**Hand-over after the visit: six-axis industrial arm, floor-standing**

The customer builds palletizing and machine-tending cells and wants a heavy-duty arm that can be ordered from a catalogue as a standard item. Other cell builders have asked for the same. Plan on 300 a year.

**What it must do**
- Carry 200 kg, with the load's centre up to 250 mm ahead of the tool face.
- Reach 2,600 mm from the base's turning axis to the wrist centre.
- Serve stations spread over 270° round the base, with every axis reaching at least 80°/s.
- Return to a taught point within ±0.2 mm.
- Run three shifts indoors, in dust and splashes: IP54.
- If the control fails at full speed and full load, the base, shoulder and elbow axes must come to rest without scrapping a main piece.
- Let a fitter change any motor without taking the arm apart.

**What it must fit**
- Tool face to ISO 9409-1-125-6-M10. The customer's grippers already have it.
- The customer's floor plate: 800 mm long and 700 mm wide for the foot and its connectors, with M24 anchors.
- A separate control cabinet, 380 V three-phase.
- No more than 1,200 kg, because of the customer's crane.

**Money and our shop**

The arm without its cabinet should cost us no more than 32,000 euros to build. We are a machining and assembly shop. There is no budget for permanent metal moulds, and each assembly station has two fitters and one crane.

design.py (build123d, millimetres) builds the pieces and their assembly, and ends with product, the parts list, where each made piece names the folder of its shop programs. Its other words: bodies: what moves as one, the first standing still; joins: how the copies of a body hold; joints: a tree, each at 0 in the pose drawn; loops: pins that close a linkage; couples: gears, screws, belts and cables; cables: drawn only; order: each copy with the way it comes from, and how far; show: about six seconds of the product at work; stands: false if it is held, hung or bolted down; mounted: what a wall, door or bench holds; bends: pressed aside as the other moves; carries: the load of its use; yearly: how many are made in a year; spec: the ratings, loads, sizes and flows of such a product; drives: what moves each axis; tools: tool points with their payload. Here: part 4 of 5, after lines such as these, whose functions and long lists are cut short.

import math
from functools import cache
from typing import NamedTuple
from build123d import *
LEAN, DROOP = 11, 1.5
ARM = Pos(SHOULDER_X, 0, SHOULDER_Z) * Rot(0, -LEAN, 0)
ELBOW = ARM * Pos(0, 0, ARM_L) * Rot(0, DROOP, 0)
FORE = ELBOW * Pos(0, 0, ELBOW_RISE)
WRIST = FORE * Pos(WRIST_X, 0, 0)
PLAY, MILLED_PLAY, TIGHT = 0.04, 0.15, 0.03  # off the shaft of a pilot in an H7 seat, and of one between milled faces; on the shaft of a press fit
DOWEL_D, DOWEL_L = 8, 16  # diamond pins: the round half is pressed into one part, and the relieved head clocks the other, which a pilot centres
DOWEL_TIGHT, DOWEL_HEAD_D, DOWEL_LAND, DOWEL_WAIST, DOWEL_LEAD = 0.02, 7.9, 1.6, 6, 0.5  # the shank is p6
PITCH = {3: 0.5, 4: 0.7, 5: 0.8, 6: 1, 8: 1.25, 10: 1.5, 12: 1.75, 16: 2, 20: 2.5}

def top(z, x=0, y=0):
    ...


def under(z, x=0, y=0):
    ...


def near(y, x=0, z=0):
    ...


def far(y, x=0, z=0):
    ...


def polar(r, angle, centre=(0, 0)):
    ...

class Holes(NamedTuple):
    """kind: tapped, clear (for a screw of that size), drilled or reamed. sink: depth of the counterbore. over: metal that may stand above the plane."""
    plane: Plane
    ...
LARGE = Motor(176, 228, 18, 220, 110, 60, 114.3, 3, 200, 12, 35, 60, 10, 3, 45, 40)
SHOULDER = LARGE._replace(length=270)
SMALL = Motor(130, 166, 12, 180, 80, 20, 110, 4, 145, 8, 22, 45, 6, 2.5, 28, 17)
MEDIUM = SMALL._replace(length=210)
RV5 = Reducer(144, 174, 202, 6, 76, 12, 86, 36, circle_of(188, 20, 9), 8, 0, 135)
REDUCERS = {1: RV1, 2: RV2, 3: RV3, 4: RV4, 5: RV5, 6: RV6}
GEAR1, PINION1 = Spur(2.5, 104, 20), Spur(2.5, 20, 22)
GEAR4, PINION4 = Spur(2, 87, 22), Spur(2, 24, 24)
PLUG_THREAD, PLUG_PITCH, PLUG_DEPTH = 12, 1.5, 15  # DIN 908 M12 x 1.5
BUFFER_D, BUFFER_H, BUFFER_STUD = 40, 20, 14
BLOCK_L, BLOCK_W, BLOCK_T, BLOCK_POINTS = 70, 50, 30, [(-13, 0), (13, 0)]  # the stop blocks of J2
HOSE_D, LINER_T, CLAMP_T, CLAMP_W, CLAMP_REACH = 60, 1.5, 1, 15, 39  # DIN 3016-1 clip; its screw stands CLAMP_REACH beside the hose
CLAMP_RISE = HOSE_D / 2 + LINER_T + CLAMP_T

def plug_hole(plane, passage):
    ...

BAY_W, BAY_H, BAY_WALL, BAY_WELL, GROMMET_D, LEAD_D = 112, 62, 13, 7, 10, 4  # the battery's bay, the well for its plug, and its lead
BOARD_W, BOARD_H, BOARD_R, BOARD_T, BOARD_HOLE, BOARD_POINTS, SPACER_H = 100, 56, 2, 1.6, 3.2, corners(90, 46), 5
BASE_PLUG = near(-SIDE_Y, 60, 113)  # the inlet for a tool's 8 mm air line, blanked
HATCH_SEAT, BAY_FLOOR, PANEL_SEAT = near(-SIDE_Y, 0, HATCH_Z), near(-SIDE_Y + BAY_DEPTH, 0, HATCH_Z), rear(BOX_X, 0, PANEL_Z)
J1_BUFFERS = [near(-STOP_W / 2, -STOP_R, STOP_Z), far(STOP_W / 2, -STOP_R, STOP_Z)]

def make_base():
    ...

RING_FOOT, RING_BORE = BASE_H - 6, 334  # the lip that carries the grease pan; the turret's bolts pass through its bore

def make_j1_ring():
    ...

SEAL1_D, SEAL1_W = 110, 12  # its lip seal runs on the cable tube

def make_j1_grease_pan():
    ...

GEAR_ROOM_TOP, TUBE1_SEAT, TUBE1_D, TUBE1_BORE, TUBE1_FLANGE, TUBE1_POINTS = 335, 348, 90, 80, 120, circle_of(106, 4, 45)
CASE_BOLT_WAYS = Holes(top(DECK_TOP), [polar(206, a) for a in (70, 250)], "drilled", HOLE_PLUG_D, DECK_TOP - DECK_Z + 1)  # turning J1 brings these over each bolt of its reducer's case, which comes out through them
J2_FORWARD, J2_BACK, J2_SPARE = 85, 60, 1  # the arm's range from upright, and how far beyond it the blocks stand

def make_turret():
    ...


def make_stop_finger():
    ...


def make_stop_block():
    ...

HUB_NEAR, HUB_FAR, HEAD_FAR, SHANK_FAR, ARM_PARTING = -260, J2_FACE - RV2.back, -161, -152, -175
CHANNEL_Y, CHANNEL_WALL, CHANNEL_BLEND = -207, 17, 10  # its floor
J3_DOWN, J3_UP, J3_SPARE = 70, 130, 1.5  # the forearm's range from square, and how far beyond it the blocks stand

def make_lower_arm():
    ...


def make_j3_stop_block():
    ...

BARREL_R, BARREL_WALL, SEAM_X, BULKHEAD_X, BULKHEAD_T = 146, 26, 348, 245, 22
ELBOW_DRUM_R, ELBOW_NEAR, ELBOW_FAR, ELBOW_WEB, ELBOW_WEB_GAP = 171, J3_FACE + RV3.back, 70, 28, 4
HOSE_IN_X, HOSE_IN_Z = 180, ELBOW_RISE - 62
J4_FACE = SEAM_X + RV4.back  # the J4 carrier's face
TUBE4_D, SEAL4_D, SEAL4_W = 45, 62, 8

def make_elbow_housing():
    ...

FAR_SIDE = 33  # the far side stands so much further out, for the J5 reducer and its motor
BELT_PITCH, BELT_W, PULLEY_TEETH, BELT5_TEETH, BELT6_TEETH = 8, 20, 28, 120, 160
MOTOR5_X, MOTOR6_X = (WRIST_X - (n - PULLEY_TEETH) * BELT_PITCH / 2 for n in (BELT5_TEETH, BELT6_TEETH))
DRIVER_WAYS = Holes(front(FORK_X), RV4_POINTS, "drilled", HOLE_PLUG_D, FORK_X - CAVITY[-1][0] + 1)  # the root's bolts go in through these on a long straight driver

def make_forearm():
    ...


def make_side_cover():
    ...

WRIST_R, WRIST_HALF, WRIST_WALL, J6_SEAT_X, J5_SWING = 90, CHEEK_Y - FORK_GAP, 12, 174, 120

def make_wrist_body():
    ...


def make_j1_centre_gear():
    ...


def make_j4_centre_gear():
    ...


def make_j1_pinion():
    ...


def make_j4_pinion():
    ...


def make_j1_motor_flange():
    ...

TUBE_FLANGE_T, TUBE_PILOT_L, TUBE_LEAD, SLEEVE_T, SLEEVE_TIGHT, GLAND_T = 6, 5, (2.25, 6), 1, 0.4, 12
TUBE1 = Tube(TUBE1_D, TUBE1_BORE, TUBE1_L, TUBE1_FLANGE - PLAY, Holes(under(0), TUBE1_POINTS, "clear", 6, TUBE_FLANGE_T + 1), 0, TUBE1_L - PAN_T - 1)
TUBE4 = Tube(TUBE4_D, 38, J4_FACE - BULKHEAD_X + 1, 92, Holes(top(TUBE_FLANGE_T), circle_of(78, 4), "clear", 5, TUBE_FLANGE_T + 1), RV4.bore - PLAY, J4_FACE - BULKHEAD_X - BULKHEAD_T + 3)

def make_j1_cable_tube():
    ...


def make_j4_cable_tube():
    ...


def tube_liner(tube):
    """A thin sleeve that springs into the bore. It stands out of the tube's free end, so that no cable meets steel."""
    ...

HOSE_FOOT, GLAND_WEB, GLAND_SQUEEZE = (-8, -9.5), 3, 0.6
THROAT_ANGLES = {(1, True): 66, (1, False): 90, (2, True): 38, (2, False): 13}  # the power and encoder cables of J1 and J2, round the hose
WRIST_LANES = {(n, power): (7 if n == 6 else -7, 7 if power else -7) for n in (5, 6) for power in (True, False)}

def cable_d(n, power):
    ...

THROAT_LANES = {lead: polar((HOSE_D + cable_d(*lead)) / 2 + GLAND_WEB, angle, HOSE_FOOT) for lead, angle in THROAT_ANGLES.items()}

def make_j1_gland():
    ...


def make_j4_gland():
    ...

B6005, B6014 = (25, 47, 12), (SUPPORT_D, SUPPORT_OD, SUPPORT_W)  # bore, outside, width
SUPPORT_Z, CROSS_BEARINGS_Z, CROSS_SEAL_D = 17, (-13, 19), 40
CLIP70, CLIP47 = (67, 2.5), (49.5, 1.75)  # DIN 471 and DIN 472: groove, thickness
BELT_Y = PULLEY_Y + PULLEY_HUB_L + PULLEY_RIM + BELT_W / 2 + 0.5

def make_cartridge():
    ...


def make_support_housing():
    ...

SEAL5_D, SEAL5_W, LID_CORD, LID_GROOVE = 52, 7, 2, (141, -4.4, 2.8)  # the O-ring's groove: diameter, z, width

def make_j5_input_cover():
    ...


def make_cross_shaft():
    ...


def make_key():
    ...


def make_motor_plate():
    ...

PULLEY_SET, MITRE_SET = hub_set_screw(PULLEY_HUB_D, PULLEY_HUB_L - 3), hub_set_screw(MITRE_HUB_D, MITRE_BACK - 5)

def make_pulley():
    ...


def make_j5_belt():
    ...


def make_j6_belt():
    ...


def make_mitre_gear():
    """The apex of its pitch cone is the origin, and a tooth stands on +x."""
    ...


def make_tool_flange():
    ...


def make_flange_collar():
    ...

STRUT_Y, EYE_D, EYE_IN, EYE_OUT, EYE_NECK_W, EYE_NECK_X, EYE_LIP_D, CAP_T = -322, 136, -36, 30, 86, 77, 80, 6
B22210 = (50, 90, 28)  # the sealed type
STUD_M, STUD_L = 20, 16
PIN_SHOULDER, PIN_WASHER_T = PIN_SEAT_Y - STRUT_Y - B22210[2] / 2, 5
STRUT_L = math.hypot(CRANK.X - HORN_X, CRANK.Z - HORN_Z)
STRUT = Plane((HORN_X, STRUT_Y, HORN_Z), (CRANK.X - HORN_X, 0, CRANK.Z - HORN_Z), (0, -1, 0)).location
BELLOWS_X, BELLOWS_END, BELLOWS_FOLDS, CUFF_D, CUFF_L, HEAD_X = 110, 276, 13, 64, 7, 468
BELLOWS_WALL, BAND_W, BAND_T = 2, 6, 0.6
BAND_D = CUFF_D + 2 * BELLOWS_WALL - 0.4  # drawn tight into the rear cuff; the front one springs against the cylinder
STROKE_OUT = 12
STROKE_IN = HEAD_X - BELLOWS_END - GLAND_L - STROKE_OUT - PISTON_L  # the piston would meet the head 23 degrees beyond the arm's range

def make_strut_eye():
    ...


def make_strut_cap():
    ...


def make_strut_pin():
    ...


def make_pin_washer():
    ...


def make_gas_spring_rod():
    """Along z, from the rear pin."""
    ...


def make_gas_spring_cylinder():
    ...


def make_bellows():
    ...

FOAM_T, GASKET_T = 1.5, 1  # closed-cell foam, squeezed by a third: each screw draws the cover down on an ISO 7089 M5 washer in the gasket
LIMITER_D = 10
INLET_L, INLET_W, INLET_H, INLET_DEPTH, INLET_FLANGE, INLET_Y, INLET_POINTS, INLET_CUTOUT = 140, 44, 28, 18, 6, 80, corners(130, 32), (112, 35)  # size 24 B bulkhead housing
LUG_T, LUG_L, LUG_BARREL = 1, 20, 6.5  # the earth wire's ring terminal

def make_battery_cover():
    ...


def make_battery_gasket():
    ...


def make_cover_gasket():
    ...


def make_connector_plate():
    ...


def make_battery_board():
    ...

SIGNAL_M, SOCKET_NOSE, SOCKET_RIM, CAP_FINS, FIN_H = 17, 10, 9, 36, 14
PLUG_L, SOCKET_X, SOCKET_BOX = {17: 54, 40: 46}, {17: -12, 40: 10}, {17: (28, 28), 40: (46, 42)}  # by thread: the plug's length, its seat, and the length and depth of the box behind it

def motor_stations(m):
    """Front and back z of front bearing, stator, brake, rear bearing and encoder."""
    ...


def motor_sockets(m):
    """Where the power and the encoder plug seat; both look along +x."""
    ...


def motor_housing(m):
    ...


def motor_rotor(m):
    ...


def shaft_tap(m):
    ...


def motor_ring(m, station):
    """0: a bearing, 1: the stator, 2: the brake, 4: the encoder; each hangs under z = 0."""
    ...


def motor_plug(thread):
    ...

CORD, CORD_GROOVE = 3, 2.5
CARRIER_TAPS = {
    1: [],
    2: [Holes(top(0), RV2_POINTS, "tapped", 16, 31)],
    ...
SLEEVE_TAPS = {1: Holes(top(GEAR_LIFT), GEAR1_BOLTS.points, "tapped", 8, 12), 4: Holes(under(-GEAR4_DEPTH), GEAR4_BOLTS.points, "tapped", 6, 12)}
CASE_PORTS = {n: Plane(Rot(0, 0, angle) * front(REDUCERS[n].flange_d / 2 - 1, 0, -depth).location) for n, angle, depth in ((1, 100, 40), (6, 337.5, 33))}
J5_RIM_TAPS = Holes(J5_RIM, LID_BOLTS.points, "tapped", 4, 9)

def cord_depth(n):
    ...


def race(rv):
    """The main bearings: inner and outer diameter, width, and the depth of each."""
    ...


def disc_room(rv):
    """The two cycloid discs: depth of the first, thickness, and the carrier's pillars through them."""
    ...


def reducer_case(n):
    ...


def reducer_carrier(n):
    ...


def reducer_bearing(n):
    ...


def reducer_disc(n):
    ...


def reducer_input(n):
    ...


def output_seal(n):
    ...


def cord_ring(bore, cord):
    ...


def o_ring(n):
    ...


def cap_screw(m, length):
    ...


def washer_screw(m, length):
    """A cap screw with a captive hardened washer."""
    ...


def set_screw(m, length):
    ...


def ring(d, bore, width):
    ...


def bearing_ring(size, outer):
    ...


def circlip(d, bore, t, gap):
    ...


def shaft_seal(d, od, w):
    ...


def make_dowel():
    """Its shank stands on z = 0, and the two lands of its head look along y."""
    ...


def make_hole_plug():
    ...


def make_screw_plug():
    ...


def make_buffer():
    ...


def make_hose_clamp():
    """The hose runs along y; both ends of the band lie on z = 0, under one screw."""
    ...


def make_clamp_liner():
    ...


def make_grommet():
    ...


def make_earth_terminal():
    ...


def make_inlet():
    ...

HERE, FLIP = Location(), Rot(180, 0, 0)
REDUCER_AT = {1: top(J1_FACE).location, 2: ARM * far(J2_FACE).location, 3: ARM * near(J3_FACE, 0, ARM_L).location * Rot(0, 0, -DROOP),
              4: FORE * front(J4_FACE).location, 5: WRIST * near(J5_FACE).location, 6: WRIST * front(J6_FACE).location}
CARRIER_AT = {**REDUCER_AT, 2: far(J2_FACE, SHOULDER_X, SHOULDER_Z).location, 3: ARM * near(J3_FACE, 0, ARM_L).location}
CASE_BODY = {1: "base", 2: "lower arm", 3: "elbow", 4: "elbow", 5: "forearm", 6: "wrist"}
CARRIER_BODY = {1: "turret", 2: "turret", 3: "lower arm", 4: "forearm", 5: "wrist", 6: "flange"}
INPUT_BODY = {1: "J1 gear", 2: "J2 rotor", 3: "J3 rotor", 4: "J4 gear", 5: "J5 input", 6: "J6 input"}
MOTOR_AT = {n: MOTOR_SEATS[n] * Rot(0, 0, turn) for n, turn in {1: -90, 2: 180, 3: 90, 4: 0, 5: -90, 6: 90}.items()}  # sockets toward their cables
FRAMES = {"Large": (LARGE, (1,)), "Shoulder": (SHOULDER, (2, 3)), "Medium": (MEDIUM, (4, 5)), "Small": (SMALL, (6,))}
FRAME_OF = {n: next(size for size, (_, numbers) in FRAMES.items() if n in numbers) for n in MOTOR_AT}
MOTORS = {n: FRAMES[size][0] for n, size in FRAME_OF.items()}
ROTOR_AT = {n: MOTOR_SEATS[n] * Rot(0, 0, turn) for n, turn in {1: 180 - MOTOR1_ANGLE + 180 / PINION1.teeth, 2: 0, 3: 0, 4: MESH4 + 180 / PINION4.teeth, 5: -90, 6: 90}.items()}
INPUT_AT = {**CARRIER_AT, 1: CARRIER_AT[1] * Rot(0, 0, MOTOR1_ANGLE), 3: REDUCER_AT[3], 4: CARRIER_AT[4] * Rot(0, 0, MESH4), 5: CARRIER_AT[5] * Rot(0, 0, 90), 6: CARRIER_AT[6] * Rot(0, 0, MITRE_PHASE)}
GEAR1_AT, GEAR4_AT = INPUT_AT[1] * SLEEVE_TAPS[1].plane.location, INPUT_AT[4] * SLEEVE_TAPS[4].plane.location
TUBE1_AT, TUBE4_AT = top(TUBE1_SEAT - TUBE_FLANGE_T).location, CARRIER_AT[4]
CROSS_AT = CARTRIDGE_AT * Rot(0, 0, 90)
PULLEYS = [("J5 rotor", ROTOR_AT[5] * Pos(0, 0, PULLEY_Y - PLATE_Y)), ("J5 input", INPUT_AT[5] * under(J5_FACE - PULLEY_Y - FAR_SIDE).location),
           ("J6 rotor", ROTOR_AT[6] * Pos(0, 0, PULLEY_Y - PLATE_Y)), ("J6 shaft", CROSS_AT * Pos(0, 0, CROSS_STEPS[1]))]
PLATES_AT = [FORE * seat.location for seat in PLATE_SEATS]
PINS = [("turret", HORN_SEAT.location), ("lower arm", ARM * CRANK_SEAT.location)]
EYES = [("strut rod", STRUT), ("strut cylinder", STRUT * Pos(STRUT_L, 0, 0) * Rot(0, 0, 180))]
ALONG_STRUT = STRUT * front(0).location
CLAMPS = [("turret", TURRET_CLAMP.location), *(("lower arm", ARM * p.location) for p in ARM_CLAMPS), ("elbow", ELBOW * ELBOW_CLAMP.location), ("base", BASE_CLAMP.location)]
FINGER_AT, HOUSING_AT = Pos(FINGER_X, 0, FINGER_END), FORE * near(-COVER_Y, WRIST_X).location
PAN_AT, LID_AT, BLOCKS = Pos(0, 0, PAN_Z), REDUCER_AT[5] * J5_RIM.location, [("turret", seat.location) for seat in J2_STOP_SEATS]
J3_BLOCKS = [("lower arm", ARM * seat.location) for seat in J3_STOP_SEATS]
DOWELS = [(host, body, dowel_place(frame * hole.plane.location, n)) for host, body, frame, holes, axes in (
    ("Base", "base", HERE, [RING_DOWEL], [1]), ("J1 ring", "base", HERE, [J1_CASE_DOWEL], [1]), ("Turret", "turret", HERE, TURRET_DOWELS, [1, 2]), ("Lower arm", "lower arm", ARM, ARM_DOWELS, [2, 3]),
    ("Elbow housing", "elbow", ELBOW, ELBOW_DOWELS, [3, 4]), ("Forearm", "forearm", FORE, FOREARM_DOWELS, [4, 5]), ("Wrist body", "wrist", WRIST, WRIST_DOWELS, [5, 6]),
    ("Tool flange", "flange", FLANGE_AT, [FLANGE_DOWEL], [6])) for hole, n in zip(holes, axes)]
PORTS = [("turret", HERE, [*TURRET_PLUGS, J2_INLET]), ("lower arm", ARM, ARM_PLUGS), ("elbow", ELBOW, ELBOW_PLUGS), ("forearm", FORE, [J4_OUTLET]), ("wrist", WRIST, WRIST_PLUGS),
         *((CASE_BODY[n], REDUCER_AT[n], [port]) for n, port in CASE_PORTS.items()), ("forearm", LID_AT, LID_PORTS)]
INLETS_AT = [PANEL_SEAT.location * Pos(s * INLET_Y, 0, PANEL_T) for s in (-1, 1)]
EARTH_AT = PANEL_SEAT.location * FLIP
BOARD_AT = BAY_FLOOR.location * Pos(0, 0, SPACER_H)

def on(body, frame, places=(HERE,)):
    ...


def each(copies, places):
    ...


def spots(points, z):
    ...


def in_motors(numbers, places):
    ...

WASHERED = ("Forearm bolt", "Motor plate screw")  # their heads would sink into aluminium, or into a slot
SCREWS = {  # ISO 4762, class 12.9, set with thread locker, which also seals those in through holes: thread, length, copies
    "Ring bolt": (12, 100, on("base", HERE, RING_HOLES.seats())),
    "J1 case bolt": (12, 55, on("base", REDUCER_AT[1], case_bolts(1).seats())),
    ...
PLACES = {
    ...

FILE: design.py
    "J5 belt": on("forearm", FORE * far(BELT_Y + FAR_SIDE, MOTOR5_X).location), "J6 belt": on("forearm", FORE * near(-BELT_Y, MOTOR6_X).location), "Motor plate": [("forearm", p) for p in PLATES_AT],
    "Strut pin": PINS, "Pin washer": each(PINS, [Pos(0, 0, PIN_SHOULDER + B22210[2])]), "Strut bearing inner": each(PINS, [Pos(0, 0, PIN_SHOULDER)]),
    "Strut eye": EYES, "Strut cap": each(EYES, [Pos(0, 0, EYE_OUT)]), "Strut bearing outer": each(EYES, [Pos(0, 0, -B22210[2] / 2)]),
    "Gas spring rod": on("strut rod", ALONG_STRUT), "Gas spring cylinder": on("strut cylinder", ALONG_STRUT), "Bellows": on("strut rod", ALONG_STRUT * Pos(0, 0, BELLOWS_X)),
    "Bellows band": on("strut rod", ALONG_STRUT * Pos(0, 0, BELLOWS_X)),
    "Hose clamp": CLAMPS, "Clamp liner": CLAMPS, "Battery gasket": on("base", HATCH_SEAT.location), "Battery cover": on("base", HATCH_SEAT.offset(GASKET_T).location),
    "Battery board": on("base", BOARD_AT), "Grommet": on("base", BAY_FLOOR.offset(-BAY_WELL).location), "Board spacer": on("base", BAY_FLOOR.location, spots(BOARD_POINTS, 0)),
    "Connector plate": on("base", PANEL_SEAT.location), "Earth terminal": on("base", EARTH_AT), "Power connector": on("base", INLETS_AT[0]), "Signal connector": on("base", INLETS_AT[1]),
    "Stop buffer": [("base", p.location) for p in J1_BUFFERS], "Stop block": BLOCKS, "J3 stop block": J3_BLOCKS,
    "Blanking plug": on("base", BASE_PLUG.location),
    "Grease plug": [(body, frame * p.location) for body, frame, ports in PORTS for p in ports],
    "Stop finger": on("turret", FINGER_AT), "Support housing": on("forearm", HOUSING_AT), "Dowel": [(body, place) for _, body, place in DOWELS], "Hole plug": on("forearm", FORE, DRIVER_WAYS.seats()) + on("turret", HERE, CASE_BOLT_WAYS.seats()),
    "J1 tube liner": on("turret", TUBE1_AT), "J4 tube liner": on("forearm", TUBE4_AT), "J1 gland": on("turret", top(TUBE1_SEAT).location), "J4 gland": on("forearm", TUBE4_AT * Pos(0, 0, TUBE_FLANGE_T - GLAND_T - 1)),
    **{name: in_motors(numbers, lambda m: [motor_sockets(m)[0].location]) for name, numbers in (("Main power plug", (1, 2, 3)), ("Motor power plug", (4, 5, 6)))},
    "Encoder plug": in_motors(MOTORS, lambda m: [motor_sockets(m)[1].location]),
    **{name: copies for name, (_, _, copies) in SCREWS.items()},
}
for size, (_, numbers) in FRAMES.items():
    PLACES[f"{size} motor housing"] = in_motors(numbers, lambda m: [HERE])
    PLACES[f"{size} motor rotor"] = [(f"J{n} rotor", ROTOR_AT[n]) for n in numbers]
    for part, stations in (("bearing", (0, 3)), ("stator", (1,)), ("brake", (2,)), ("encoder", (4,))):
        PLACES[f"{size} motor {part}"] = in_motors(numbers, lambda m: [Pos(0, 0, motor_stations(m)[k][0]) for k in stations])
for n, rv in REDUCERS.items():
    start, thick = disc_room(rv)[:2]
    PLACES[f"J{n} reducer case"] = on(CASE_BODY[n], REDUCER_AT[n])
    PLACES[f"J{n} reducer carrier"] = on(CARRIER_BODY[n], CARRIER_AT[n])
    PLACES[f"J{n} reducer input"] = on(INPUT_BODY[n], INPUT_AT[n])
    PLACES[f"J{n} main bearing"] = on(CASE_BODY[n], REDUCER_AT[n], [Pos(0, 0, -depth) for depth in race(rv)[3]])
    PLACES[f"J{n} cycloid disc"] = on(CARRIER_BODY[n], CARRIER_AT[n], [Pos(0, 0, -start - 1 - k * (thick + 1)) for k in (0, 1)])
    PLACES[f"J{n} output seal"] = on(CASE_BODY[n], REDUCER_AT[n] * Pos(0, 0, -rv.nose - 1) * FLIP)
    PLACES[f"J{n} O-ring"] = on(CASE_BODY[n], REDUCER_AT[n] * Pos(0, 0, -cord_depth(n)))


def placed(name, piece):
    return [place * piece for _, place in PLACES[name]]


def screws(name):
    return placed(name, (washer_screw if name in WASHERED else cap_screw)(*SCREWS[name][:2]))


if __name__ == "__main__":
    assembly = Compound(children=[
        *placed("Base", make_base()),  # Base
        *placed("J1 ring", make_j1_ring()),  # J1 ring
        *placed("Turret", make_turret()),  # Turret
        *placed("Lower arm", make_lower_arm()),  # Lower arm
        *placed("Elbow housing", make_elbow_housing()),  # Elbow housing
        *placed("Forearm", make_forearm()),  # Forearm
        *placed("Side cover", make_side_cover()),  # Side cover
        *placed("Cover gasket", make_cover_gasket()),  # Cover gasket
        *placed("Wrist body", make_wrist_body()),  # Wrist body
        *placed("Tool flange", make_tool_flange()),  # Tool flange
        *placed("Flange collar", make_flange_collar()),  # Flange collar
        *placed("J1 centre gear", make_j1_centre_gear()),  # J1 centre gear
        *placed("J1 pinion", make_j1_pinion()),  # J1 pinion
        *placed("J1 cable tube", make_j1_cable_tube()),  # J1 cable tube
        *placed("J4 centre gear", make_j4_centre_gear()),  # J4 centre gear
        *placed("J4 pinion", make_j4_pinion()),  # J4 pinion
        *placed("J4 cable tube", make_j4_cable_tube()),  # J4 cable tube
        *placed("Cartridge", make_cartridge()),  # Cartridge
        *placed("Cross shaft", make_cross_shaft()),  # Cross shaft
        *placed("Motor plate", make_motor_plate()),  # Motor plate
        *placed("Strut pin", make_strut_pin()),  # Strut pin
        *placed("Pin washer", make_pin_washer()),  # Pin washer
        *placed("Strut eye", make_strut_eye()),  # Strut eye
        *placed("Strut cap", make_strut_cap()),  # Strut cap
        *placed("Hose clamp", make_hose_clamp()),  # Hose clamp
        *placed("Battery gasket", make_battery_gasket()),  # Battery gasket
        *placed("Battery cover", make_battery_cover()),  # Battery cover
        *placed("Battery board", make_battery_board()),  # Battery board
        *placed("Connector plate", make_connector_plate()),  # Connector plate
        *placed("Gas spring rod", make_gas_spring_rod()),  # Gas spring rod
        *placed("Gas spring cylinder", make_gas_spring_cylinder()),  # Gas spring cylinder
        *placed("Bellows", make_bellows()),  # Bellows
        *placed("Mitre gear", make_mitre_gear()),  # Mitre gear
        *placed("Pulley", make_pulley()),  # Pulley
        *placed("J5 belt", make_j5_belt()),  # J5 belt
        *placed("J6 belt", make_j6_belt()),  # J6 belt
        *placed("Large motor housing", motor_housing(LARGE)),  # Large motor housing
        *placed("Large motor rotor", motor_rotor(LARGE)),  # Large motor rotor
        *placed("Large motor bearing", motor_ring(LARGE, 0)),  # Large motor bearing
        *placed("Large motor stator", motor_ring(LARGE, 1)),  # Large motor stator
        *placed("Large motor brake", motor_ring(LARGE, 2)),  # Large motor brake
        *placed("Large motor encoder", motor_ring(LARGE, 4)),  # Large motor encoder
        *placed("Shoulder motor housing", motor_housing(SHOULDER)),  # Shoulder motor housing
        *placed("Shoulder motor rotor", motor_rotor(SHOULDER)),  # Shoulder motor rotor
        *placed("Shoulder motor bearing", motor_ring(SHOULDER, 0)),  # Shoulder motor bearing
        *placed("Shoulder motor stator", motor_ring(SHOULDER, 1)),  # Shoulder motor stator
        *placed("Shoulder motor brake", motor_ring(SHOULDER, 2)),  # Shoulder motor brake

        *placed("Shoulder motor encoder", motor_ring(SHOULDER, 4)),  # Shoulder motor encoder
        *placed("Medium motor housing", motor_housing(MEDIUM)),  # Medium motor housing
        *placed("Medium motor rotor", motor_rotor(MEDIUM)),  # Medium motor rotor
        *placed("Medium motor bearing", motor_ring(MEDIUM, 0)),  # Medium motor bearing
        *placed("Medium motor stator", motor_ring(MEDIUM, 1)),  # Medium motor stator
        *placed("Medium motor brake", motor_ring(MEDIUM, 2)),  # Medium motor brake
        *placed("Medium motor encoder", motor_ring(MEDIUM, 4)),  # Medium motor encoder
        *placed("Small motor housing", motor_housing(SMALL)),  # Small motor housing
        *placed("Small motor rotor", motor_rotor(SMALL)),  # Small motor rotor
        *placed("Small motor bearing", motor_ring(SMALL, 0)),  # Small motor bearing
        *placed("Small motor stator", motor_ring(SMALL, 1)),  # Small motor stator
        *placed("Small motor brake", motor_ring(SMALL, 2)),  # Small motor brake
        *placed("Small motor encoder", motor_ring(SMALL, 4)),  # Small motor encoder
        *placed("Main power plug", motor_plug(LARGE.power_m)),  # Main power plug
        *placed("Motor power plug", motor_plug(SMALL.power_m)),  # Motor power plug
        *placed("Encoder plug", motor_plug(SIGNAL_M)),  # Encoder plug
        *placed("J1 reducer case", reducer_case(1)),  # J1 reducer case
        *placed("J1 reducer carrier", reducer_carrier(1)),  # J1 reducer carrier
        *placed("J1 reducer input", reducer_input(1)),  # J1 reducer input
        *placed("J1 main bearing", reducer_bearing(1)),  # J1 main bearing
        *placed("J1 cycloid disc", reducer_disc(1)),  # J1 cycloid disc
        *placed("J1 output seal", output_seal(1)),  # J1 output seal
        *placed("J1 O-ring", o_ring(1)),  # J1 O-ring
        *placed("J2 reducer case", reducer_case(2)),  # J2 reducer case
        *placed("J2 reducer carrier", reducer_carrier(2)),  # J2 reducer carrier
        *placed("J2 reducer input", reducer_input(2)),  # J2 reducer input
        *placed("J2 main bearing", reducer_bearing(2)),  # J2 main bearing
        *placed("J2 cycloid disc", reducer_disc(2)),  # J2 cycloid disc
        *placed("J2 output seal", output_seal(2)),  # J2 output seal
        *placed("J2 O-ring", o_ring(2)),  # J2 O-ring
        *placed("J3 reducer case", reducer_case(3)),  # J3 reducer case
        *placed("J3 reducer carrier", reducer_carrier(3)),  # J3 reducer carrier
        *placed("J3 reducer input", reducer_input(3)),  # J3 reducer input
        *placed("J3 main bearing", reducer_bearing(3)),  # J3 main bearing
        *placed("J3 cycloid disc", reducer_disc(3)),  # J3 cycloid disc
        *placed("J3 output seal", output_seal(3)),  # J3 output seal
        *placed("J3 O-ring", o_ring(3)),  # J3 O-ring
        *placed("J4 reducer case", reducer_case(4)),  # J4 reducer case
        *placed("J4 reducer carrier", reducer_carrier(4)),  # J4 reducer carrier
        *placed("J4 reducer input", reducer_input(4)),  # J4 reducer input
        *placed("J4 main bearing", reducer_bearing(4)),  # J4 main bearing
        *placed("J4 cycloid disc", reducer_disc(4)),  # J4 cycloid disc
        *placed("J4 output seal", output_seal(4)),  # J4 output seal
        *placed("J4 O-ring", o_ring(4)),  # J4 O-ring
        *placed("J5 reducer case", reducer_case(5)),  # J5 reducer case
        *placed("J5 reducer carrier", reducer_carrier(5)),  # J5 reducer carrier
        *placed("J5 reducer input", reducer_input(5)),  # J5 reducer input
        *placed("J5 main bearing", reducer_bearing(5)),  # J5 main bearing
        *placed("J5 cycloid disc", reducer_disc(5)),  # J5 cycloid disc
        *placed("J5 output seal", output_seal(5)),  # J5 output seal
        *placed("J5 O-ring", o_ring(5)),  # J5 O-ring
        *placed("J6 reducer case", reducer_case(6)),  # J6 reducer case
        *placed("J6 reducer carrier", reducer_carrier(6)),  # J6 reducer carrier
        *placed("J6 reducer input", reducer_input(6)),  # J6 reducer input
        *placed("J6 main bearing", reducer_bearing(6)),  # J6 main bearing
        *placed("J6 cycloid disc", reducer_disc(6)),  # J6 cycloid disc
        *placed("J6 output seal", output_seal(6)),  # J6 output seal
        *placed("J6 O-ring", o_ring(6)),  # J6 O-ring
        *placed("Cross bearing inner", bearing_ring(B6005, False)),  # Cross bearing inner
        *placed("Cross bearing outer", bearing_ring(B6005, True)),  # Cross bearing outer
        *placed("Support bearing inner", bearing_ring(B6014, False)),  # Support bearing inner
        *placed("Support bearing outer", bearing_ring(B6014, True)),  # Support bearing outer
        *placed("Strut bearing inner", bearing_ring(B22210, False)),  # Strut bearing inner
        *placed("Strut bearing outer", bearing_ring(B22210, True)),  # Strut bearing outer
        *placed("Cross shaft key", make_key()),  # Cross shaft key
        *placed("J4 pinion set screw", set_screw(6, 8)),  # J4 pinion set screw
        *placed("Hub set screw", set_screw(5, 10)),  # Hub set screw
        *placed("J4 shaft seal", shaft_seal(TUBE4_D, SEAL4_D, SEAL4_W)),  # J4 shaft seal
        *placed("Cross shaft seal", shaft_seal(B6005[0], CROSS_SEAL_D, 7)),  # Cross shaft seal
        *placed("Bore circlip", circlip(CLIP47[0], 41, CLIP47[1], 10)),  # Bore circlip
        *placed("Support circlip", circlip(80, CLIP70[0], CLIP70[1], 4)),  # Support circlip
        *placed("Board spacer", ring(6, 3.2, SPACER_H)),  # Board spacer
        *placed("Power connector", make_inlet()),  # Power connector
        *placed("Signal connector", make_inlet()),  # Signal connector
        *placed("Stop buffer", make_buffer()),  # Stop buffer
        *placed("Grease plug", make_screw_plug()),  # Grease plug
        *placed("Earth terminal", make_earth_terminal()),  # Earth terminal
        *placed("J1 motor flange", make_j1_motor_flange()),  # J1 motor flange
        *placed("Grommet", make_grommet()),  # Grommet
        *placed("Bellows band", ring(BAND_D + 2 * BAND_T, BAND_D, BAND_W)),  # Bellows band
        *placed("Clamp liner", make_clamp_liner()),  # Clamp liner
        *placed("Gasket washer", ring(LIMITER_D, 5.3, GASKET_T)),  # Gasket washer
        *placed("Blanking plug", make_screw_plug()),  # Blanking plug
        *placed("J1 shaft seal", shaft_seal(TUBE1_D, SEAL1_D, SEAL1_W)),  # J1 shaft seal
        *placed("J1 grease pan", make_j1_grease_pan()),  # J1 grease pan
        *placed("Grease pan O-ring", cord_ring(RING_BORE, CORD)),  # Grease pan O-ring
        *placed("J5 input cover", make_j5_input_cover()),  # J5 input cover
        *placed("J5 shaft seal", shaft_seal(RV5.bore - 2 * PLAY, SEAL5_D, SEAL5_W)),  # J5 shaft seal
        *placed("Input cover O-ring", cord_ring(LID_GROOVE[0], LID_CORD)),  # Input cover O-ring
        *placed("Stop block", make_stop_block()),  # Stop block
        *placed("J3 stop block", make_j3_stop_block()),  # J3 stop block
        *placed("Stop finger", make_stop_finger()),  # Stop finger
        *placed("Support housing", make_support_housing()),  # Support housing
        *placed("J1 gland", make_j1_gland()),  # J1 gland
        *placed("J4 gland", make_j4_gland()),  # J4 gland
        *placed("J1 tube liner", tube_liner(TUBE1)),  # J1 tube liner
        *placed("J4 tube liner", tube_liner(TUBE4)),  # J4 tube liner
        *placed("Dowel", make_dowel()),  # Dowel
        *placed("Hole plug", make_hole_plug()),  # Hole plug
        *screws("Ring bolt"),  # Ring bolt
        *screws("J1 case bolt"),  # J1 case bolt
        *screws("J1 gear screw"),  # J1 gear screw
        *screws("Turret bolt"),  # Turret bolt
        *screws("Motor flange screw"),  # Motor flange screw
        *screws("J1 tube screw"),  # J1 tube screw
        *screws("J1 pinion screw"),  # J1 pinion screw
        *screws("Large motor bolt"),  # Large motor bolt
        *screws("J2 case bolt"),  # J2 case bolt
        *screws("J2 carrier bolt"),  # J2 carrier bolt
        *screws("J3 case bolt"),  # J3 case bolt
        *screws("J3 outer bolt"),  # J3 outer bolt
        *screws("J3 inner bolt"),  # J3 inner bolt
        *screws("J4 case bolt"),  # J4 case bolt
        *screws("J4 gear screw"),  # J4 gear screw
        *screws("J4 tube screw"),  # J4 tube screw
        *screws("J4 motor bolt"),  # J4 motor bolt
        *screws("Forearm bolt"),  # Forearm bolt
        *screws("Wrist motor bolt"),  # Wrist motor bolt
        *screws("Motor plate screw"),  # Motor plate screw
        *screws("J5 case bolt"),  # J5 case bolt
        *screws("J5 carrier bolt"),  # J5 carrier bolt
        *screws("Cartridge screw"),  # Cartridge screw
        *screws("Support housing screw"),  # Support housing screw
        *screws("Stop finger screw"),  # Stop finger screw
        *screws("Stop block screw"),  # Stop block screw
        *screws("Grease pan screw"),  # Grease pan screw
        *screws("Input cover screw"),  # Input cover screw
        *screws("J6 case bolt"),  # J6 case bolt
        *screws("Flange bolt"),  # Flange bolt
        *screws("Side cover screw"),  # Side cover screw
        *screws("Strut pin bolt"),  # Strut pin bolt
        *screws("Hose clamp screw"),  # Hose clamp screw
        *screws("Battery cover screw"),  # Battery cover screw
        *screws("Connector plate screw"),  # Connector plate screw
        *screws("Connector screw"),  # Connector screw
        *screws("Earth screw"),  # Earth screw
        *screws("Board screw"),  # Board screw
    ])


# ---------------------------------------------------------------- product
WHITE, SLATE, BLACK = "#f1f1f3 paint", "#5f7185 paint", "#2b2b2e paint"
MADE = {  # material, finish. The iron is EN-GJS-500-7; the A356 comes from the foundry as T6; 42CrMo4 is bought quenched and tempered
    "Base": ("ductile iron", SLATE), "J1 ring": ("ductile iron", SLATE), "Turret": ("ductile iron", WHITE), "Lower arm": ("ductile iron", WHITE),
    "Elbow housing": ("aluminium A356", WHITE), "Forearm": ("aluminium A356", WHITE), "Side cover": ("aluminium A356", WHITE), "Wrist body": ("ductile iron", WHITE),
    "Tool flange": ("alloy steel 42CrMo4", "blackened steel"), "Flange collar": ("stainless steel 304", "bright steel"),
    **{name: ("case-hardening steel 16MnCr5", "ground steel") for name in ("J1 centre gear", "J1 pinion", "J4 centre gear", "J4 pinion")},
    "J1 cable tube": ("steel C45", "blackened steel"), "J4 cable tube": ("steel C45", "blackened steel"), "Cartridge": ("steel C45", "blackened steel"),
    "Cross shaft": ("alloy steel 42CrMo4", "bright steel"), "Motor plate": ("mild steel S235", "zinc steel"), "J1 motor flange": ("mild steel S235", WHITE),
    "Strut pin": ("alloy steel 42CrMo4", "blackened steel"), "Pin washer": ("mild steel S235", "zinc steel"), "Strut eye": ("ductile iron", "#3c3c40 paint"), "Strut cap": ("steel C45", "#3c3c40 paint"),
    "Stop finger": ("structural steel S355", WHITE), "Support housing": ("steel C45", "blackened steel"), "J1 gland": ("rubber NBR", "black rubber"), "J4 gland": ("rubber NBR", "black rubber"),
    "J1 grease pan": ("aluminium 6061-T6", "bright aluminium"), "J5 input cover": ("aluminium 6061-T6", "bright aluminium"), "Stop block": ("aluminium 1050-H14", WHITE), "J3 stop block": ("aluminium 1050-H14", WHITE),
    "Battery cover": ("steel DC01", "#7f90a4 paint"), "Connector plate": ("mild steel S235", SLATE),
    "Battery gasket": ("foam", "black foam"), "Cover gasket": ("foam", "light grey foam"), "Battery board": ("FR4", "green"),
}
MOTOR_DUTY = {"Large": (35, 87), "Shoulder": (48, 119), "Medium": (12, 30), "Small": (9.5, 28)}  # rated and peak N m
MOTOR_NAMES = {size: f"AC servo motor {frame} frame, 380 V, {kw} kW, {MOTOR_DUTY[size][0]} N m at {rpm} rpm and {amps} A, {MOTOR_DUTY[size][1]} N m peak, 3500 rpm top, IP65, oil seal, 24 V brake {brake} N m, absolute encoder, thermistor as thermal protector"
               for size, frame, kw, rpm, amps, brake in (("Large", 180, 5.5, 1500, 21, 72), ("Shoulder", 180, 7.5, 1500, 28, 72), ("Medium", 130, 2.5, 2000, 7, 20), ("Small", 130, 2, 2000, 5.5, 20))}
MOTOR_GRAMS = {"Large": (7000, 6800, 350, 12000, 2700, 450), "Shoulder": (8200, 9000, 350, 16800, 2700, 450), "Medium": (2700, 2650, 150, 5500, 1100, 150),
               "Small": (2400, 2200, 150, 4300, 1100, 150)}
# N m: rated, peak in speeding up, and tilt on the main bearings. In an emergency stop each bears twice its peak and tilt.
REDUCER_DUTY = {1: (3136, 7840, 20580), 2: (7000, 17500, 17640), 3: (4900, 12250, 11000), 4: (1470, 3675, 7056), 5: (1200, 3000, 3400), 6: (700, 1960, 2150)}
REDUCER_GRAMS = {1: (21500, 36000, 3300, 2000, 7600, 90), 2: (19000, 45000, 3500, 3500, 9000, 70), 3: (11300, 28000, 3000, 1800, 5250, 65),
                 4: (8800, 12500, 1300, 1150, 2700, 50), 5: (4600, 5800, 800, 650, 1250, 35), 6: (7500, 6300, 1400, 400, 1200, 45)}


def copies(name, *numbers):
    return [f"{name}-{k}" for k in numbers or range(1, len(PLACES[name]) + 1)]


def bought(name, material, finish, grams, threads=(), **more):
    return {"bought": name, "material": material, "finish": finish, "grams": round(grams, 1), **({"threads": list(threads)} if threads else {}), **more}


def thread(male, d, pitch, plane, length):
    return {"male": male, "d": d, "pitch": pitch, "from": tuple(plane.origin), "to": tuple(plane.offset(length).origin)}


def threads_of(features):
    return [t for h in features if isinstance(h, Holes) and h.kind == "tapped" for t in h.threads()]


PIECES = {name: {"folder": name.lower().replace(" ", "_"), "material": material, "finish": finish} for name, (material, finish) in MADE.items()}
PIECES |= {name: {"bought": f"ISO4762 M{m}x{length}", "finish": WHITE if name in ("J3 outer bolt", "J3 inner bolt", "Side cover screw") else "blackened steel"} for name, (m, length, _) in SCREWS.items()}
for name in WASHERED:
    m, length, _ = SCREWS[name]
    PIECES[name] = bought(f"socket cap screw M{m} x {length} with captive hardened washer", "alloy steel", "blackened steel", m * m * (length + 2 * m) / 160, [thread(True, m, PITCH[m], under(0), length - m / 5)])
for size, (m, _) in FRAMES.items():
    parts = {"housing": ("aluminium", BLACK, [thread(True, d, 1, p, SOCKET_NOSE) for p, d in zip(motor_sockets(m), (m.power_m, SIGNAL_M))]), "rotor": ("steel", "bright steel", shaft_tap(m).threads()),
             "bearing": ("bearing steel", "ground steel", ()), "stator": ("electrical steel", "copper", ()), "brake": ("steel", "zinc steel", ()), "encoder": ("PBT-GF30", "green plastic", ())}
    for (part, (material, finish, threads)), grams in zip(parts.items(), MOTOR_GRAMS[size]):
        PIECES[f"{size} motor {part}"] = bought(MOTOR_NAMES[size], material, finish, grams, threads)
for n, rv in REDUCERS.items():
    rated, peak, tilt = REDUCER_DUTY[n]
    name = f"{'hollow ' * (n in SLEEVE_TAPS)}sealed cycloidal reducer {rv.flange_d} flange, {rv.ratio} to 1, {rated} N m rated, {peak} peak, {tilt} tilting"
    parts = {"reducer case": ("alloy steel", {1: WHITE, 3: WHITE, 5: WHITE, 6: "blackened steel"}.get(n, "grey steel"), threads_of(plug_hole(CASE_PORTS[n], 0) if n in CASE_PORTS else [J5_RIM_TAPS] * (n == 5))),
             "reducer carrier": ("alloy steel", "bright steel", threads_of(CARRIER_TAPS[n])),
             "reducer input": ("alloy steel", "ground steel", SLEEVE_TAPS[n].threads() if n in SLEEVE_TAPS else ()), "main bearing": ("bearing steel", "ground steel", ()), "cycloid disc": ("bearing steel", "grey steel", ()),
             "output seal": ("rubber NBR", "black rubber", ())}
    for (part, (material, finish, threads)), grams in zip(parts.items(), REDUCER_GRAMS[n]):
        PIECES[f"J{n} {part}"] = bought(name, material, finish, grams, threads)
    PIECES[f"J{n} O-ring"] = {"bought": f"ORING {rv.body_d - 2 * CORD_GROOVE:g}x{CORD}", "material": "rubber NBR"}
GAS_SPRING = f"nitrogen gas spring 45/88 with hollow rod and charging valve, 1110 cm3, stroke {STROKE_IN + STROKE_OUT}, 34.4 kN out at 216 bar; 97 mm in, 41 kN slowly and 47 kN fast"
STRUT_BEARING = "sealed spherical roller bearing BS2-2210-2RS, 50 x 90 x 28, greased for life"
CLIP = "rubber-lined pipe clip DIN 3016-1, 60 x 15, stainless"
PIECES |= {
    "Main power plug": bought("keyed servo power plug M40, 6 poles, 630 V 75 A", "zinc", BLACK, 260, [thread(False, LARGE.power_m, 1, top(0), SOCKET_NOSE + 1)]),
    "Motor power plug": bought("keyed servo power plug M17, 7 poles, 630 V 20 A", "zinc", BLACK, 55, [thread(False, SMALL.power_m, 1, top(0), SOCKET_NOSE + 1)]),
    "Dowel": bought(f"diamond locating pin {DOWEL_D} p6 x {DOWEL_L}, head {DOWEL_HEAD_D} with lands of {DOWEL_LAND}, hardened and ground", "tool steel O1", "ground steel", 5),
    "Hole plug": bought("push-in sealing cap for a 21 mm hole, white TPE", "TPE", "white plastic", 2),
    **{f"J{n} tube liner": bought(f"PTFE push-in sleeve, wall {SLEEVE_T} mm, for a bore of {tube.bore} mm, cut to length", "PTFE", "white plastic", tube.bore * tube.length / 145, flexible=True) for n, tube in ((1, TUBE1), (4, TUBE4))},
    "Encoder plug": bought("keyed encoder plug M17, 12 poles, shielded", "zinc", BLACK, 45, [thread(False, SIGNAL_M, 1, top(0), SOCKET_NOSE + 1)]),
    "Gas spring rod": bought(GAS_SPRING, "steel C45", "#3c3c40 paint", 3150, [thread(True, STUD_M, PITCH[STUD_M], under(EYE_NECK_X), STUD_L)]),
    "Gas spring cylinder": bought(GAS_SPRING, "steel C45", "#3c3c40 paint", 4700, [thread(True, STUD_M, PITCH[STUD_M], top(STRUT_L - EYE_NECK_X), STUD_L)]),
    "Bellows": bought("rod bellows 64/86, 190 long when free, NBR", "rubber NBR", "black rubber", 110),
    "Bellows band": bought("band clamp for a boot, 68 mm, 6 wide, black stainless", "stainless steel 304", "blackened steel", 6, flexible=True),
    "Mitre gear": bought("hardened mitre gear, module 2.5, 24 teeth, bore 22, keyway", "case-hardening steel 16MnCr5", "ground steel", 260, MITRE_SET.threads()),
    "Pulley": bought("timing pulley HTD 8M, 28 teeth, 20 mm belt, bore 22, keyway", "steel C45", "blackened steel", 660, PULLEY_SET.threads()),
    **{f"J{n} belt": bought(f"timing belt round-tooth 8 mm, 20 wide, endless, {teeth * BELT_PITCH} long, {teeth} teeth", "rubber", "black rubber", 0.9 * teeth, flexible=True) for n, teeth in ((5, BELT5_TEETH), (6, BELT6_TEETH))},
    "Hose clamp": bought(CLIP, "stainless steel 304", "bright steel", 32), "Clamp liner": bought(CLIP, "rubber EPDM", "black rubber", 7), "Gasket washer": {"bought": "ISO7089 M5"},
    "Cross bearing inner": {"bought": "BEARING 6005"}, "Cross bearing outer": {"bought": "BEARING 6005"},  # 2RS: they lie outside the grease room
    "Support bearing inner": bought("sealed ball bearing 6014-2RS C3, 70 x 110 x 20", "bearing steel", "ground steel", 220), "Support bearing outer": bought("sealed ball bearing 6014-2RS C3, 70 x 110 x 20", "bearing steel", "ground steel", 380),
    "Strut bearing inner": bought(STRUT_BEARING, "bearing steel", "ground steel", 250), "Strut bearing outer": bought(STRUT_BEARING, "bearing steel", "ground steel", 450),
    "Cross shaft key": bought("feather key 6 x 6 x 20 with round ends", "steel C45", "bright steel", 5),
    "J4 pinion set screw": {"bought": "ISO4026 M6x8"}, "Hub set screw": {"bought": "ISO4026 M5x10"},
    "J1 shaft seal": bought("rotary shaft seal 90 x 110 x 12, type A, nbr", "rubber", "black rubber", 60),
    "J5 shaft seal": bought("rotary shaft seal 36 x 52 x 7, type A, nbr", "rubber", "black rubber", 13),
    "Grease pan O-ring": {"bought": f"ORING {RING_BORE}x{CORD}", "material": "rubber NBR"}, "Input cover O-ring": {"bought": f"ORING {LID_GROOVE[0]}x{LID_CORD}", "material": "rubber NBR"},
    "J4 shaft seal": bought("rotary shaft seal 45 x 62 x 8, type A, nbr", "rubber", "black rubber", 18), "Cross shaft seal": bought("rotary shaft seal 25 x 40 x 7, type A, nbr", "rubber", "black rubber", 9),
    "Bore circlip": bought("bore circlip DIN 472 47 x 1.75, groove 49.5 x 1.85", "spring steel", "blackened steel", 6, flexible=True),
    "Support circlip": bought("shaft circlip DIN 471 70 x 2.5, groove 67 x 2.65", "spring steel", "blackened steel", 22, flexible=True),
    "Board spacer": bought("round spacer M3 x 5, bore 3.2, outside 6, nylon", "PA6", "white plastic", 0.1),
    "Power connector": bought("keyed modular connector 24 B, bulkhead, IP65, 500 V: 9 poles 80 A, 20 poles 16 A and earth", "aluminium", "grey paint", 380),
    "Signal connector": bought("keyed rectangular connector 24 B, bulkhead, IP65, 64 poles, shielded", "aluminium", "grey paint", 340),
    "Grommet": bought("sealing grommet for a 4 mm cable in a 10 mm hole, NBR", "rubber NBR", "black rubber", 1),
    "Earth terminal": bought("earth ring lug M5 for 6 mm2, tinned", "copper", "tin", 2),
    "Stop buffer": bought("polyurethane stop buffer 40 x 20 on a steel plate with M8 stud", "TPU", "black plastic", 55, [thread(True, 8, PITCH[8], under(0), BUFFER_STUD)]),
    **{name: bought("screw plug DIN908 M12x1.5, steel, hexagon socket 6", "mild steel S235", finish, 13.4, [thread(True, PLUG_THREAD, PLUG_PITCH, under(0), 12)]) for name, finish in (("Grease plug", WHITE), ("Blanking plug", "zinc steel"))},
}
BODIES = {}
for name, places in PLACES.items():
    for k, (body, _) in enumerate(places, 1):
        BODIES.setdefault(body, []).append(f"{name}-{k}")


def spot(frame, x=0, y=0, z=0):
    return (frame * Pos(x, y, z)).position


def heading(frame, x, y, z):
    return (spot(frame, x, y, z) - frame.position).normalized()


def at(frame, x=0, y=0, z=0):
    return [round(v, 3) for v in spot(frame, x, y, z)]


def way(frame, x=0, y=0, z=1):
    return [round(v, 6) for v in heading(frame, x, y, z)]


def shift(frame, x, y, z):
    return [round(v, 3) for v in spot(frame, x, y, z) - frame.position]


def hinge(name, parent, child, frame, axis=(0, 0, 1), **more):
    return {"name": name, "type": "hinge", "on": parent, "moves": child, "at": at(frame), "axis": way(frame, *axis), **more}


X, Y, UP, DOWN = (1, 0, 0), (0, 1, 0), [0, 0, 1], [0, 0, -1]
AHEAD, BEHIND, OUT, ACROSS = way(FORE, 1, 0, 0), way(FORE, -1, 0, 0), [0, -1, 0], [0, 1, 0]
# The ranges are the controller's. The buffers of J1 stand two degrees beyond them, the blocks of J2 one, and those of J3 one and a half; the wrist's axes have no stops.
JOINTS = [
    hinge("J1", "base", "turret", REDUCER_AT[1], range=[-165, 165]),
    hinge("J2", "turret", "lower arm", ARM * Pos(0, HUB_FAR, 0), Y, range=[LEAN - J2_BACK, LEAN + J2_FORWARD]),
    hinge("J3", "lower arm", "elbow", ELBOW * Pos(0, ELBOW_NEAR, 0), Y, range=[-J3_UP - DROOP, J3_DOWN - DROOP]),
    hinge("J4", "elbow", "forearm", FORE * Pos(SEAM_X, 0, 0), X, range=[-190, 190]),
    hinge("J5", "forearm", "wrist", WRIST, Y, range=[-J5_SWING, J5_SWING]),
    hinge("J6", "wrist", "flange", REDUCER_AT[6], range=[-360, 360]),
    hinge("J1 gear", "turret", "J1 gear", GEAR1_AT), hinge("J1 rotor", "turret", "J1 rotor", MOTOR_AT[1], DOWN),
    hinge("J2 rotor", "turret", "J2 rotor", MOTOR_AT[2]), hinge("J3 rotor", "elbow", "J3 rotor", MOTOR_AT[3]),
    hinge("J4 gear", "elbow", "J4 gear", GEAR4_AT, DOWN), hinge("J4 rotor", "elbow", "J4 rotor", MOTOR_AT[4]),
    hinge("J5 input", "forearm", "J5 input", PULLEYS[1][1]), hinge("J5 rotor", "forearm", "J5 rotor", MOTOR_AT[5]),
    hinge("J6 input", "wrist", "J6 input", REDUCER_AT[6]), hinge("J6 shaft", "wrist", "J6 shaft", CROSS_AT), hinge("J6 rotor", "forearm", "J6 rotor", MOTOR_AT[6]),
    hinge("strut swing", "turret", "strut rod", STRUT),
    {"name": "strut stroke", "type": "slide", "on": "strut rod", "moves": "strut cylinder", "at": at(STRUT, BELLOWS_END), "axis": way(STRUT, *X), "range": [-STROKE_IN, STROKE_OUT]},
]


def through_reducer(n, follower):
    return {"follows": follower, "drive": f"J{n}", "ratio": REDUCERS[n].ratio, "between": [f"J{n} reducer input-1", f"J{n} reducer {'case' if n == 2 else 'carrier'}-1"], "unit": True}


COUPLES = [
    *(through_reducer(n, INPUT_BODY[n]) for n in REDUCERS),
    {"follows": "J1 rotor", "drive": "J1 gear", "ratio": -GEAR1.teeth / PINION1.teeth, "between": ["J1 pinion-1", "J1 centre gear-1"]},
    {"follows": "J4 rotor", "drive": "J4 gear", "ratio": -GEAR4.teeth / PINION4.teeth, "between": ["J4 pinion-1", "J4 centre gear-1"]},
    {"follows": "J5 rotor", "drive": "J5 input", "between": ["Pulley-1", "Pulley-2"], "belt": "J5 belt-1"},
    {"follows": "J6 shaft", "drive": "J6 input", "ratio": -1, "between": ["Mitre gear-1", "Mitre gear-2"]},
    {"follows": "J6 rotor", "drive": "J6 shaft", "between": ["Pulley-3", "Pulley-4"], "belt": "J6 belt-1"},
]
SPEEDS = {1: 85, 2: 90, 3: 95, 4: 135, 5: 130, 6: 200}
EFFICIENCY = {1: 0.78, 2: 0.8, 3: 0.8, 4: 0.78, 5: 0.78, 6: 0.76}


def motor_part(n, part):
    size = FRAME_OF[n]
    k = FRAMES[size][1].index(n) + 1
    return copies(f"{size} motor {part}", *((2 * k - 1, 2 * k) if part == "bearing" else (k,)))


def drive(n):
    """The lesser of what the motor gives through the gearing and what the reducer bears."""
    gearing = EFFICIENCY[n] * REDUCERS[n].ratio * {1: GEAR1.teeth / PINION1.teeth, 4: GEAR4.teeth / PINION4.teeth}.get(n, 1)
    rated, peak = (min(math.floor(torque * gearing), limit) for torque, limit in zip(MOTOR_DUTY[FRAME_OF[n]], REDUCER_DUTY[n]))
    return {"joint": f"J{n}", "by": motor_part(n, "stator") + motor_part(n, "rotor"), "rated": rated, "peak": peak, "speed": SPEEDS[n], "brake": True, **({"with": "J5"} if n == 6 else {})}


# With 200 kg whose centre lies 250 mm ahead of the flange, J2 holds 7110 N m after the gas spring, J3 4800, and J4 and J5 1055.
# The spring's 47 kN tilt the J2 bearings with 9730 N m, and with J1's peak torque 17570. The J4 bearings bear 3460 N m at rest, and 5800 while J3 speeds up.
# By friction alone the bolts of J5 pass 6100 N m at the carrier and 6800 at the case; its emergency stop asks 6000 at most.
DRIVES = [drive(n) for n in MOTORS]

# Electrics. The controller's cabinet is left out; the harness ends at the two connectors of the base, whose backs are potted; a clip beside them takes its pull.
#   380 V three-phase, from six servo drives with their fuses in the cabinet, by the power connector:
#     J1: 21 A rated, 52 A peak; one cable, 4 x 4 mm2 and a brake pair 2 x 1 mm2, to the motor's M40 plug; back EMF 264 V at 85 degrees a second, to which its drive is limited for the stop finger's sake
#     J2, J3: 28 A rated, 70 A peak each; one cable each, 4 x 6 mm2 and a brake pair 2 x 1 mm2, to the motor's M40 plug; back EMF 310 V at full speed
#     J4, J5: 7 A rated, 17.5 A peak each; J6: 5.5 and 16 A; one cable each, 4 x 1.5 mm2 and a brake pair 2 x 0.75 mm2, to the motor's M17 plug; back EMF 350 V at most
#   24 V DC, 6 A, from the cabinet's six brake outputs, by the same cables; the spring brakes close without it
#   5 V DC, 1.2 A, from the drives, by the signal connector: one shielded cable to each encoder's M17 plug, with the winding's thermistor
#   3.6 V, under 1 mA, from the battery board and its fuse to the signal connector, where it joins the six encoder cables
#   Earth: a core in each motor cable, and 6 mm2 from the power connector to a screw of its own on the connector plate
#   The stop buttons of cabinet and pendant open both safe-torque-off channels of the drives and drop the brakes.
#   All cables are made for 360 degrees of twist a metre. J1 twists them over 860 mm or more, in a loop from the base's clip to the turret's gland: 190 degrees a metre.
#   J4 twists four over 660 mm or more, in a loop from the hose's mouth to the forearm's gland: 290 degrees a metre.
#   The finished leads are drawn in from the base, plug first and one by one: beside the other three, an M17 plug takes 31 of the J4 tube's 36 mm. The hose is slit, and closes round them.
def run(body, d, *points):
    """Straight runs from point to point, joined by bends of a little over three diameters."""
    radius, stations = 3.2 * d, [(body, points[0], (points[1] - points[0]).normalized())]
    for a, b, c in zip(points, points[1:], points[2:]):
        u, v = (b - a).normalized(), (c - b).normalized()
        half = math.radians(u.get_angle(v)) / 2
        stations += [(body, b - u * radius * math.tan(half), u), (body, b + (v - u).normalized() * radius * (1 / math.cos(half) - 1), (u + v).normalized()), (body, b + v * radius * math.tan(half), v)]
    return stations + [(body, points[-1], (points[-1] - points[-2]).normalized())]


def cable(d, finish, stations):
    return {"d": d, "finish": finish, "through": [[body, [round(v, 2) for v in point], [round(v, 4) for v in along]] for body, point, along in stations]}


# Between the turret's clamp and the arm's the hose lies free: 900 mm, of which 830 are needed with the arm right forward. All of it lies inside the strut, which passes it by 5 mm at the least.
CLAMPED = [(body, spot(place, 0, 0, CLAMP_RISE)) for body, place in CLAMPS]
HOSE = [
    ("turret", Vector(*HOSE_FOOT, TUBE1_SEAT), Vector(UP)), ("turret", Vector(*HOSE_FOOT, 420), Vector(UP)), (*CLAMPED[0], heading(HERE, -1, 0, 1)), ("turret", Vector(-104, -12, 520), Vector(-1, 0, 0)),
    *(("turret", Vector(p), heading(HERE, *v)) for p, v in (((-212, -10, 514), (-1, 0, 0)), ((-256, -28, 520), (-1, -1, 0.3)), ((-266, -100, 550), (0.55, -1, 0.55)), ((-186, -154, 600), (0.8, -0.45, 0.45)))),
    *(("lower arm", spot(ARM, *p), heading(ARM, *v)) for p, v in (((-190, CHANNEL_Y - 31, 160), (1, -0.06, 0.02)), ((-116, CHANNEL_Y - 33, 164), (1, 0, 0.14)))), (*CLAMPED[1], heading(ARM, 0, 0, 1)),
    *(("lower arm", spot(ARM, *p), heading(ARM, *v)) for p, v in (((-4, -240, 450), (0.1, 0, 1)), ((0, -238, 800), (0, 0, 1)))), (*CLAMPED[2], heading(ARM, 0, 0, 1)),
    ("lower arm", spot(ARM, 26, -266, 1084), heading(ARM, 0.62, -0.55, 1)),
    *(("elbow", spot(FORE, *p), heading(FORE, *v)) for p, v in (((292, -314, -160), (1, 0.12, 0.4)), ((338, -232, -98), (0, 1, 0.7)))),
    *(("elbow", CLAMPED[3][1] + heading(FORE, 1, 0, 0) * x, heading(FORE, -1, 0, 0)) for x in (6, -6)),
    ("elbow", spot(ELBOW, HOSE_IN_X - 1, -118, HOSE_IN_Z), heading(FORE, 0, 1, 0)),
]


LOOP_R, LOOP_Z, BUNDLE_R, BUNDLE_AT = 148, 55, 19, (-6.5, -7.5)  # the slack in the base; the cables that go on into the hose, within the harness
BASE_LOOP = run("base", 22.5, CLAMPED[4][1] - (CLAMP_W, 0, 0), CLAMPED[4][1] + (70, 0, 0), Vector(-40, LOOP_R, LOOP_Z), Vector(LOOP_R, LOOP_R, LOOP_Z), Vector(LOOP_R, 0, LOOP_Z), Vector(0, 0, LOOP_Z), Vector(0, 0, 200))
BASE_SLEEVE = [("base", CLAMPED[4][1] + (x, 0, 0), Vector(X)) for x in (-CLAMP_W, CLAMP_W)]


def beside(middle, u, v, before=Vector(UP)):
    """The stations of a cable that lies u, v beside the middle of a way that starts upright."""
    side, stations = Vector(u, v, 0), []
    for body, point, along in middle:
        side, before = side - (before + along) * side.dot(along) / (1 + before.dot(along)), along
        stations.append((body, point + side, along))
    return stations


def motor_cable(n, power):
    """From the base's connector round the loop and up the J1 tube to a motor's plug."""
    d, m = cable_d(n, power), MOTORS[n]
    socket, length = MOTOR_AT[n] * motor_sockets(m)[not power].location, PLUG_L[m.power_m if power else SIGNAL_M]
    plug, behind = spot(socket, z=length), spot(socket, z=length + 3.4 * d)
    lane = polar(BUNDLE_R + d / 2, 1.35 * THROAT_ANGLES[n, power] - 16) if n < 3 else polar(13.5 * (d < 15), 30 - 60 * (n - 3) if power else 47 * n - 121)
    inlet = spot(INLETS_AT[not power], (-18 if power else 18) * ((2, 1, 3, 4, 5, 6).index(n) - 2.5), 0, -INLET_DEPTH)
    loop = beside(BASE_LOOP[::-1], lane[0] + BUNDLE_AT[0], lane[1] + BUNDLE_AT[1])[::-1]
    stations = [("base", inlet, Vector(X)), *loop]
    if n < 3:
        x, z, rise = {1: ((35, 466, 440), (46, 450, 410)), 2: ((62, 398, 392), (58, 420, 398))}[n][power]
        throat = THROAT_LANES[n, power]
        y = max(behind.Y, 275) if not power else behind.Y
        turns = [Vector(x, plug.Y, plug.Z)] if n == 2 and power else [Vector(x, y, z), Vector(x, y, plug.Z)]
        return d, stations + run("turret", d, Vector(*throat, TUBE1_SEAT - 10), Vector(*throat, rise), Vector(x, 80 if power else 50, z), *turns, plug)
    stations += beside(HOSE, *lane)
    mouth, (x, y, z) = stations.pop()[1], spot(FORE.inverse() * Pos(behind))
    start = [mouth, mouth + (0, 40, 0)]
    if n == 3:
        over = -24 if power else -10
        return d, stations + run("elbow", d, *start, spot(FORE, 130, 40, over), spot(FORE, 110, y, over), spot(FORE, x, y, over), plug)
    if n == 4:
        return d, stations + run("elbow", d, *start, spot(FORE, x + 30, -30, -24), spot(FORE, x, 60, -12), spot(FORE, x, 168, -12), spot(FORE, x, 168, z), plug)
    u, v = WRIST_LANES[n, power]
    over = [spot(FORE, 540, -44, 73), spot(FORE, x - 60, -44, 73)] if n == 5 and not power else [spot(FORE, 520, y, z)]
    slack = [spot(FORE, -u - 10, -76 + u, v - 18), spot(FORE, -u, u, v), spot(FORE, BULKHEAD_X - 10, u, v)]
    return d, stations + run("elbow", d, *start, *slack) + run("forearm", d, spot(FORE, J4_FACE - GLAND_T, u, v), spot(FORE, J4_FACE + 36, u, v), *over, behind, plug)


BATTERY_END, EARTH_END = spot(INLETS_AT[1], 0, 11, -INLET_DEPTH), spot(INLETS_AT[0], 48, 11, -INLET_DEPTH)
CABLES = [
    cable(HOSE_D, "black rubber", HOSE), cable(HOSE_D, "black rubber", BASE_SLEEVE),
    *(cable(d, "black rubber", stations) for n in MOTORS for power in (True, False) for d, stations in [motor_cable(n, power)]),
    cable(LEAD_D, "red plastic", run("base", LEAD_D, BOARD_AT.position, BOARD_AT.position + (0, 80, 0), Vector(-200, -20, 30), Vector(-300, BATTERY_END.Y, 50), BATTERY_END + (40, 0, 0), BATTERY_END)),
    cable(4.5, "green plastic", run("base", 4.5, EARTH_END, EARTH_END + (30, 0, 0), spot(EARTH_AT, 0, 45, 30), spot(EARTH_AT, 0, 45, LUG_BARREL / 2), spot(EARTH_AT, 0, LUG_L, LUG_BARREL / 2))),
]


def put(names, source=None, travel=0, **more):
    return {"put": [names] if isinstance(names, str) else names, **({"from": source, "travel": travel} if source else {}), **more}


def group(name, *steps):
    return {"group": name, "steps": list(steps)}


def bolt(name, *numbers):
    """Screws go in along their own axes."""
    return put(copies(name, *numbers), way(PLACES[name][(numbers or (1,))[0] - 1][1]), SCREWS[name][1] + 15 if name in SCREWS else 30)


def reducer(n):
    parts = [c for part in ("reducer case", "reducer carrier", "reducer input", "main bearing", "cycloid disc", "output seal") for c in copies(f"J{n} {part}")]
    return [put(parts), put(copies(f"J{n} O-ring"), way(REDUCER_AT[n], z=1 if n == 5 else -1), 220 if n in (2, 6) else 130)]


def motor(n):
    plugs = [put(copies(name, k), way(PLACES[name][k - 1][1]), 25) for name, k in (("Main power plug", n) if n < 4 else ("Motor power plug", n - 3), ("Encoder plug", n))]
    return [put([c for part in ("housing", "rotor", "bearing", "stator", "brake", "encoder") for c in motor_part(n, part)]), *plugs]


def four(n):
    return range(4 * n - 3, 4 * n + 1)


def wrist_motor(n, source):
    k = n - 4
    five = range(11 - 5 * k, 16 - 5 * k)
    return [group(f"J{n} motor", *motor(n), put(copies("Motor plate", k), source, 60), bolt("Wrist motor bolt", *four(k)), put(copies("Pulley", 2 * k - 1), source, 50), bolt("Hub set screw", 2 * k - 1)),
            put(f"@J{n} motor", source, 300), bolt("Motor plate screw", *four(k)), put(copies("Pulley", 2 * k), source, 50), bolt("Hub set screw", 2 * k),
            put(f"J{n} belt-1", in_place="wound"),  # an endless belt: it is looped round both pulleys as the second slides on, and tensioned by the motor plate
            put(copies("Cover gasket", 3 - k), source, 60), put(copies("Gasket washer", *five), source, 60), put(copies("Side cover", 3 - k), source, 60), bolt("Side cover screw", *five)]


def bearing(name, k):
    return copies(f"{name} bearing inner", k) + copies(f"{name} bearing outer", k)


def dowels(*numbers):
    return [bolt("Dowel", k) for k in numbers]


# The faces of motors, carriers, cable tubes and cartridge, and the plugs, close the grease rooms with liquid gasket.
# The base is built up in a turn-over stand, in which the turret's bolts and the grease pan go in through its open floor, and is then set down and anchored.
ORDER = [
    put("Base-1"), *dowels(1), put("J1 ring-1", UP, 120), bolt("Ring bolt"), *dowels(2), bolt("Stop buffer", 1), bolt("Stop buffer", 2), bolt("Blanking plug"),
    put(copies("Hose clamp", 5) + copies("Clamp liner", 5), DOWN, 130), bolt("Hose clamp screw", 5),
    group("J1 reducer", *reducer(1), bolt("Grease plug", 11)), put("@J1 reducer", UP, 140), bolt("J1 case bolt"), put("J1 centre gear-1", UP, 30), bolt("J1 gear screw"),
    group("J1 tube", put("J1 cable tube-1"), put("J1 tube liner-1", DOWN, 230)),
    group("turret", put("Turret-1"), *dowels(3, 4), put("@J1 tube", DOWN, 160), bolt("J1 tube screw"), put("J1 gland-1", UP, 28), bolt("Grease plug", 1, 2), bolt("Grease plug", 3),
          *(step for k in (1, 2) for step in (bolt("Stop block", k), put(copies("Stop block screw", 2 * k - 1, 2 * k), way(BLOCKS[k - 1][1]), BLOCK_L + 15))),
          put("Stop finger-1", DOWN, 90), bolt("Stop finger screw"), bolt("Hole plug", 13, 14)),
    put("@turret", UP, 240), put(copies("Turret bolt"), DOWN, 330),
    group("grease pan", put("J1 grease pan-1"), put("J1 shaft seal-1", UP, 30), put("Grease pan O-ring-1", UP, 20)), put("@grease pan", DOWN, 180), put(copies("Grease pan screw"), DOWN, 180),
    put("J1 motor flange-1", UP, 400), put(copies("Motor flange screw"), UP, 400),
    group("J1 motor", *motor(1), put("J1 pinion-1", DOWN, 80), bolt("J1 pinion screw")), put("@J1 motor", UP, 480), bolt("Large motor bolt", *four(1)),
    group("J2 reducer", *reducer(2)),
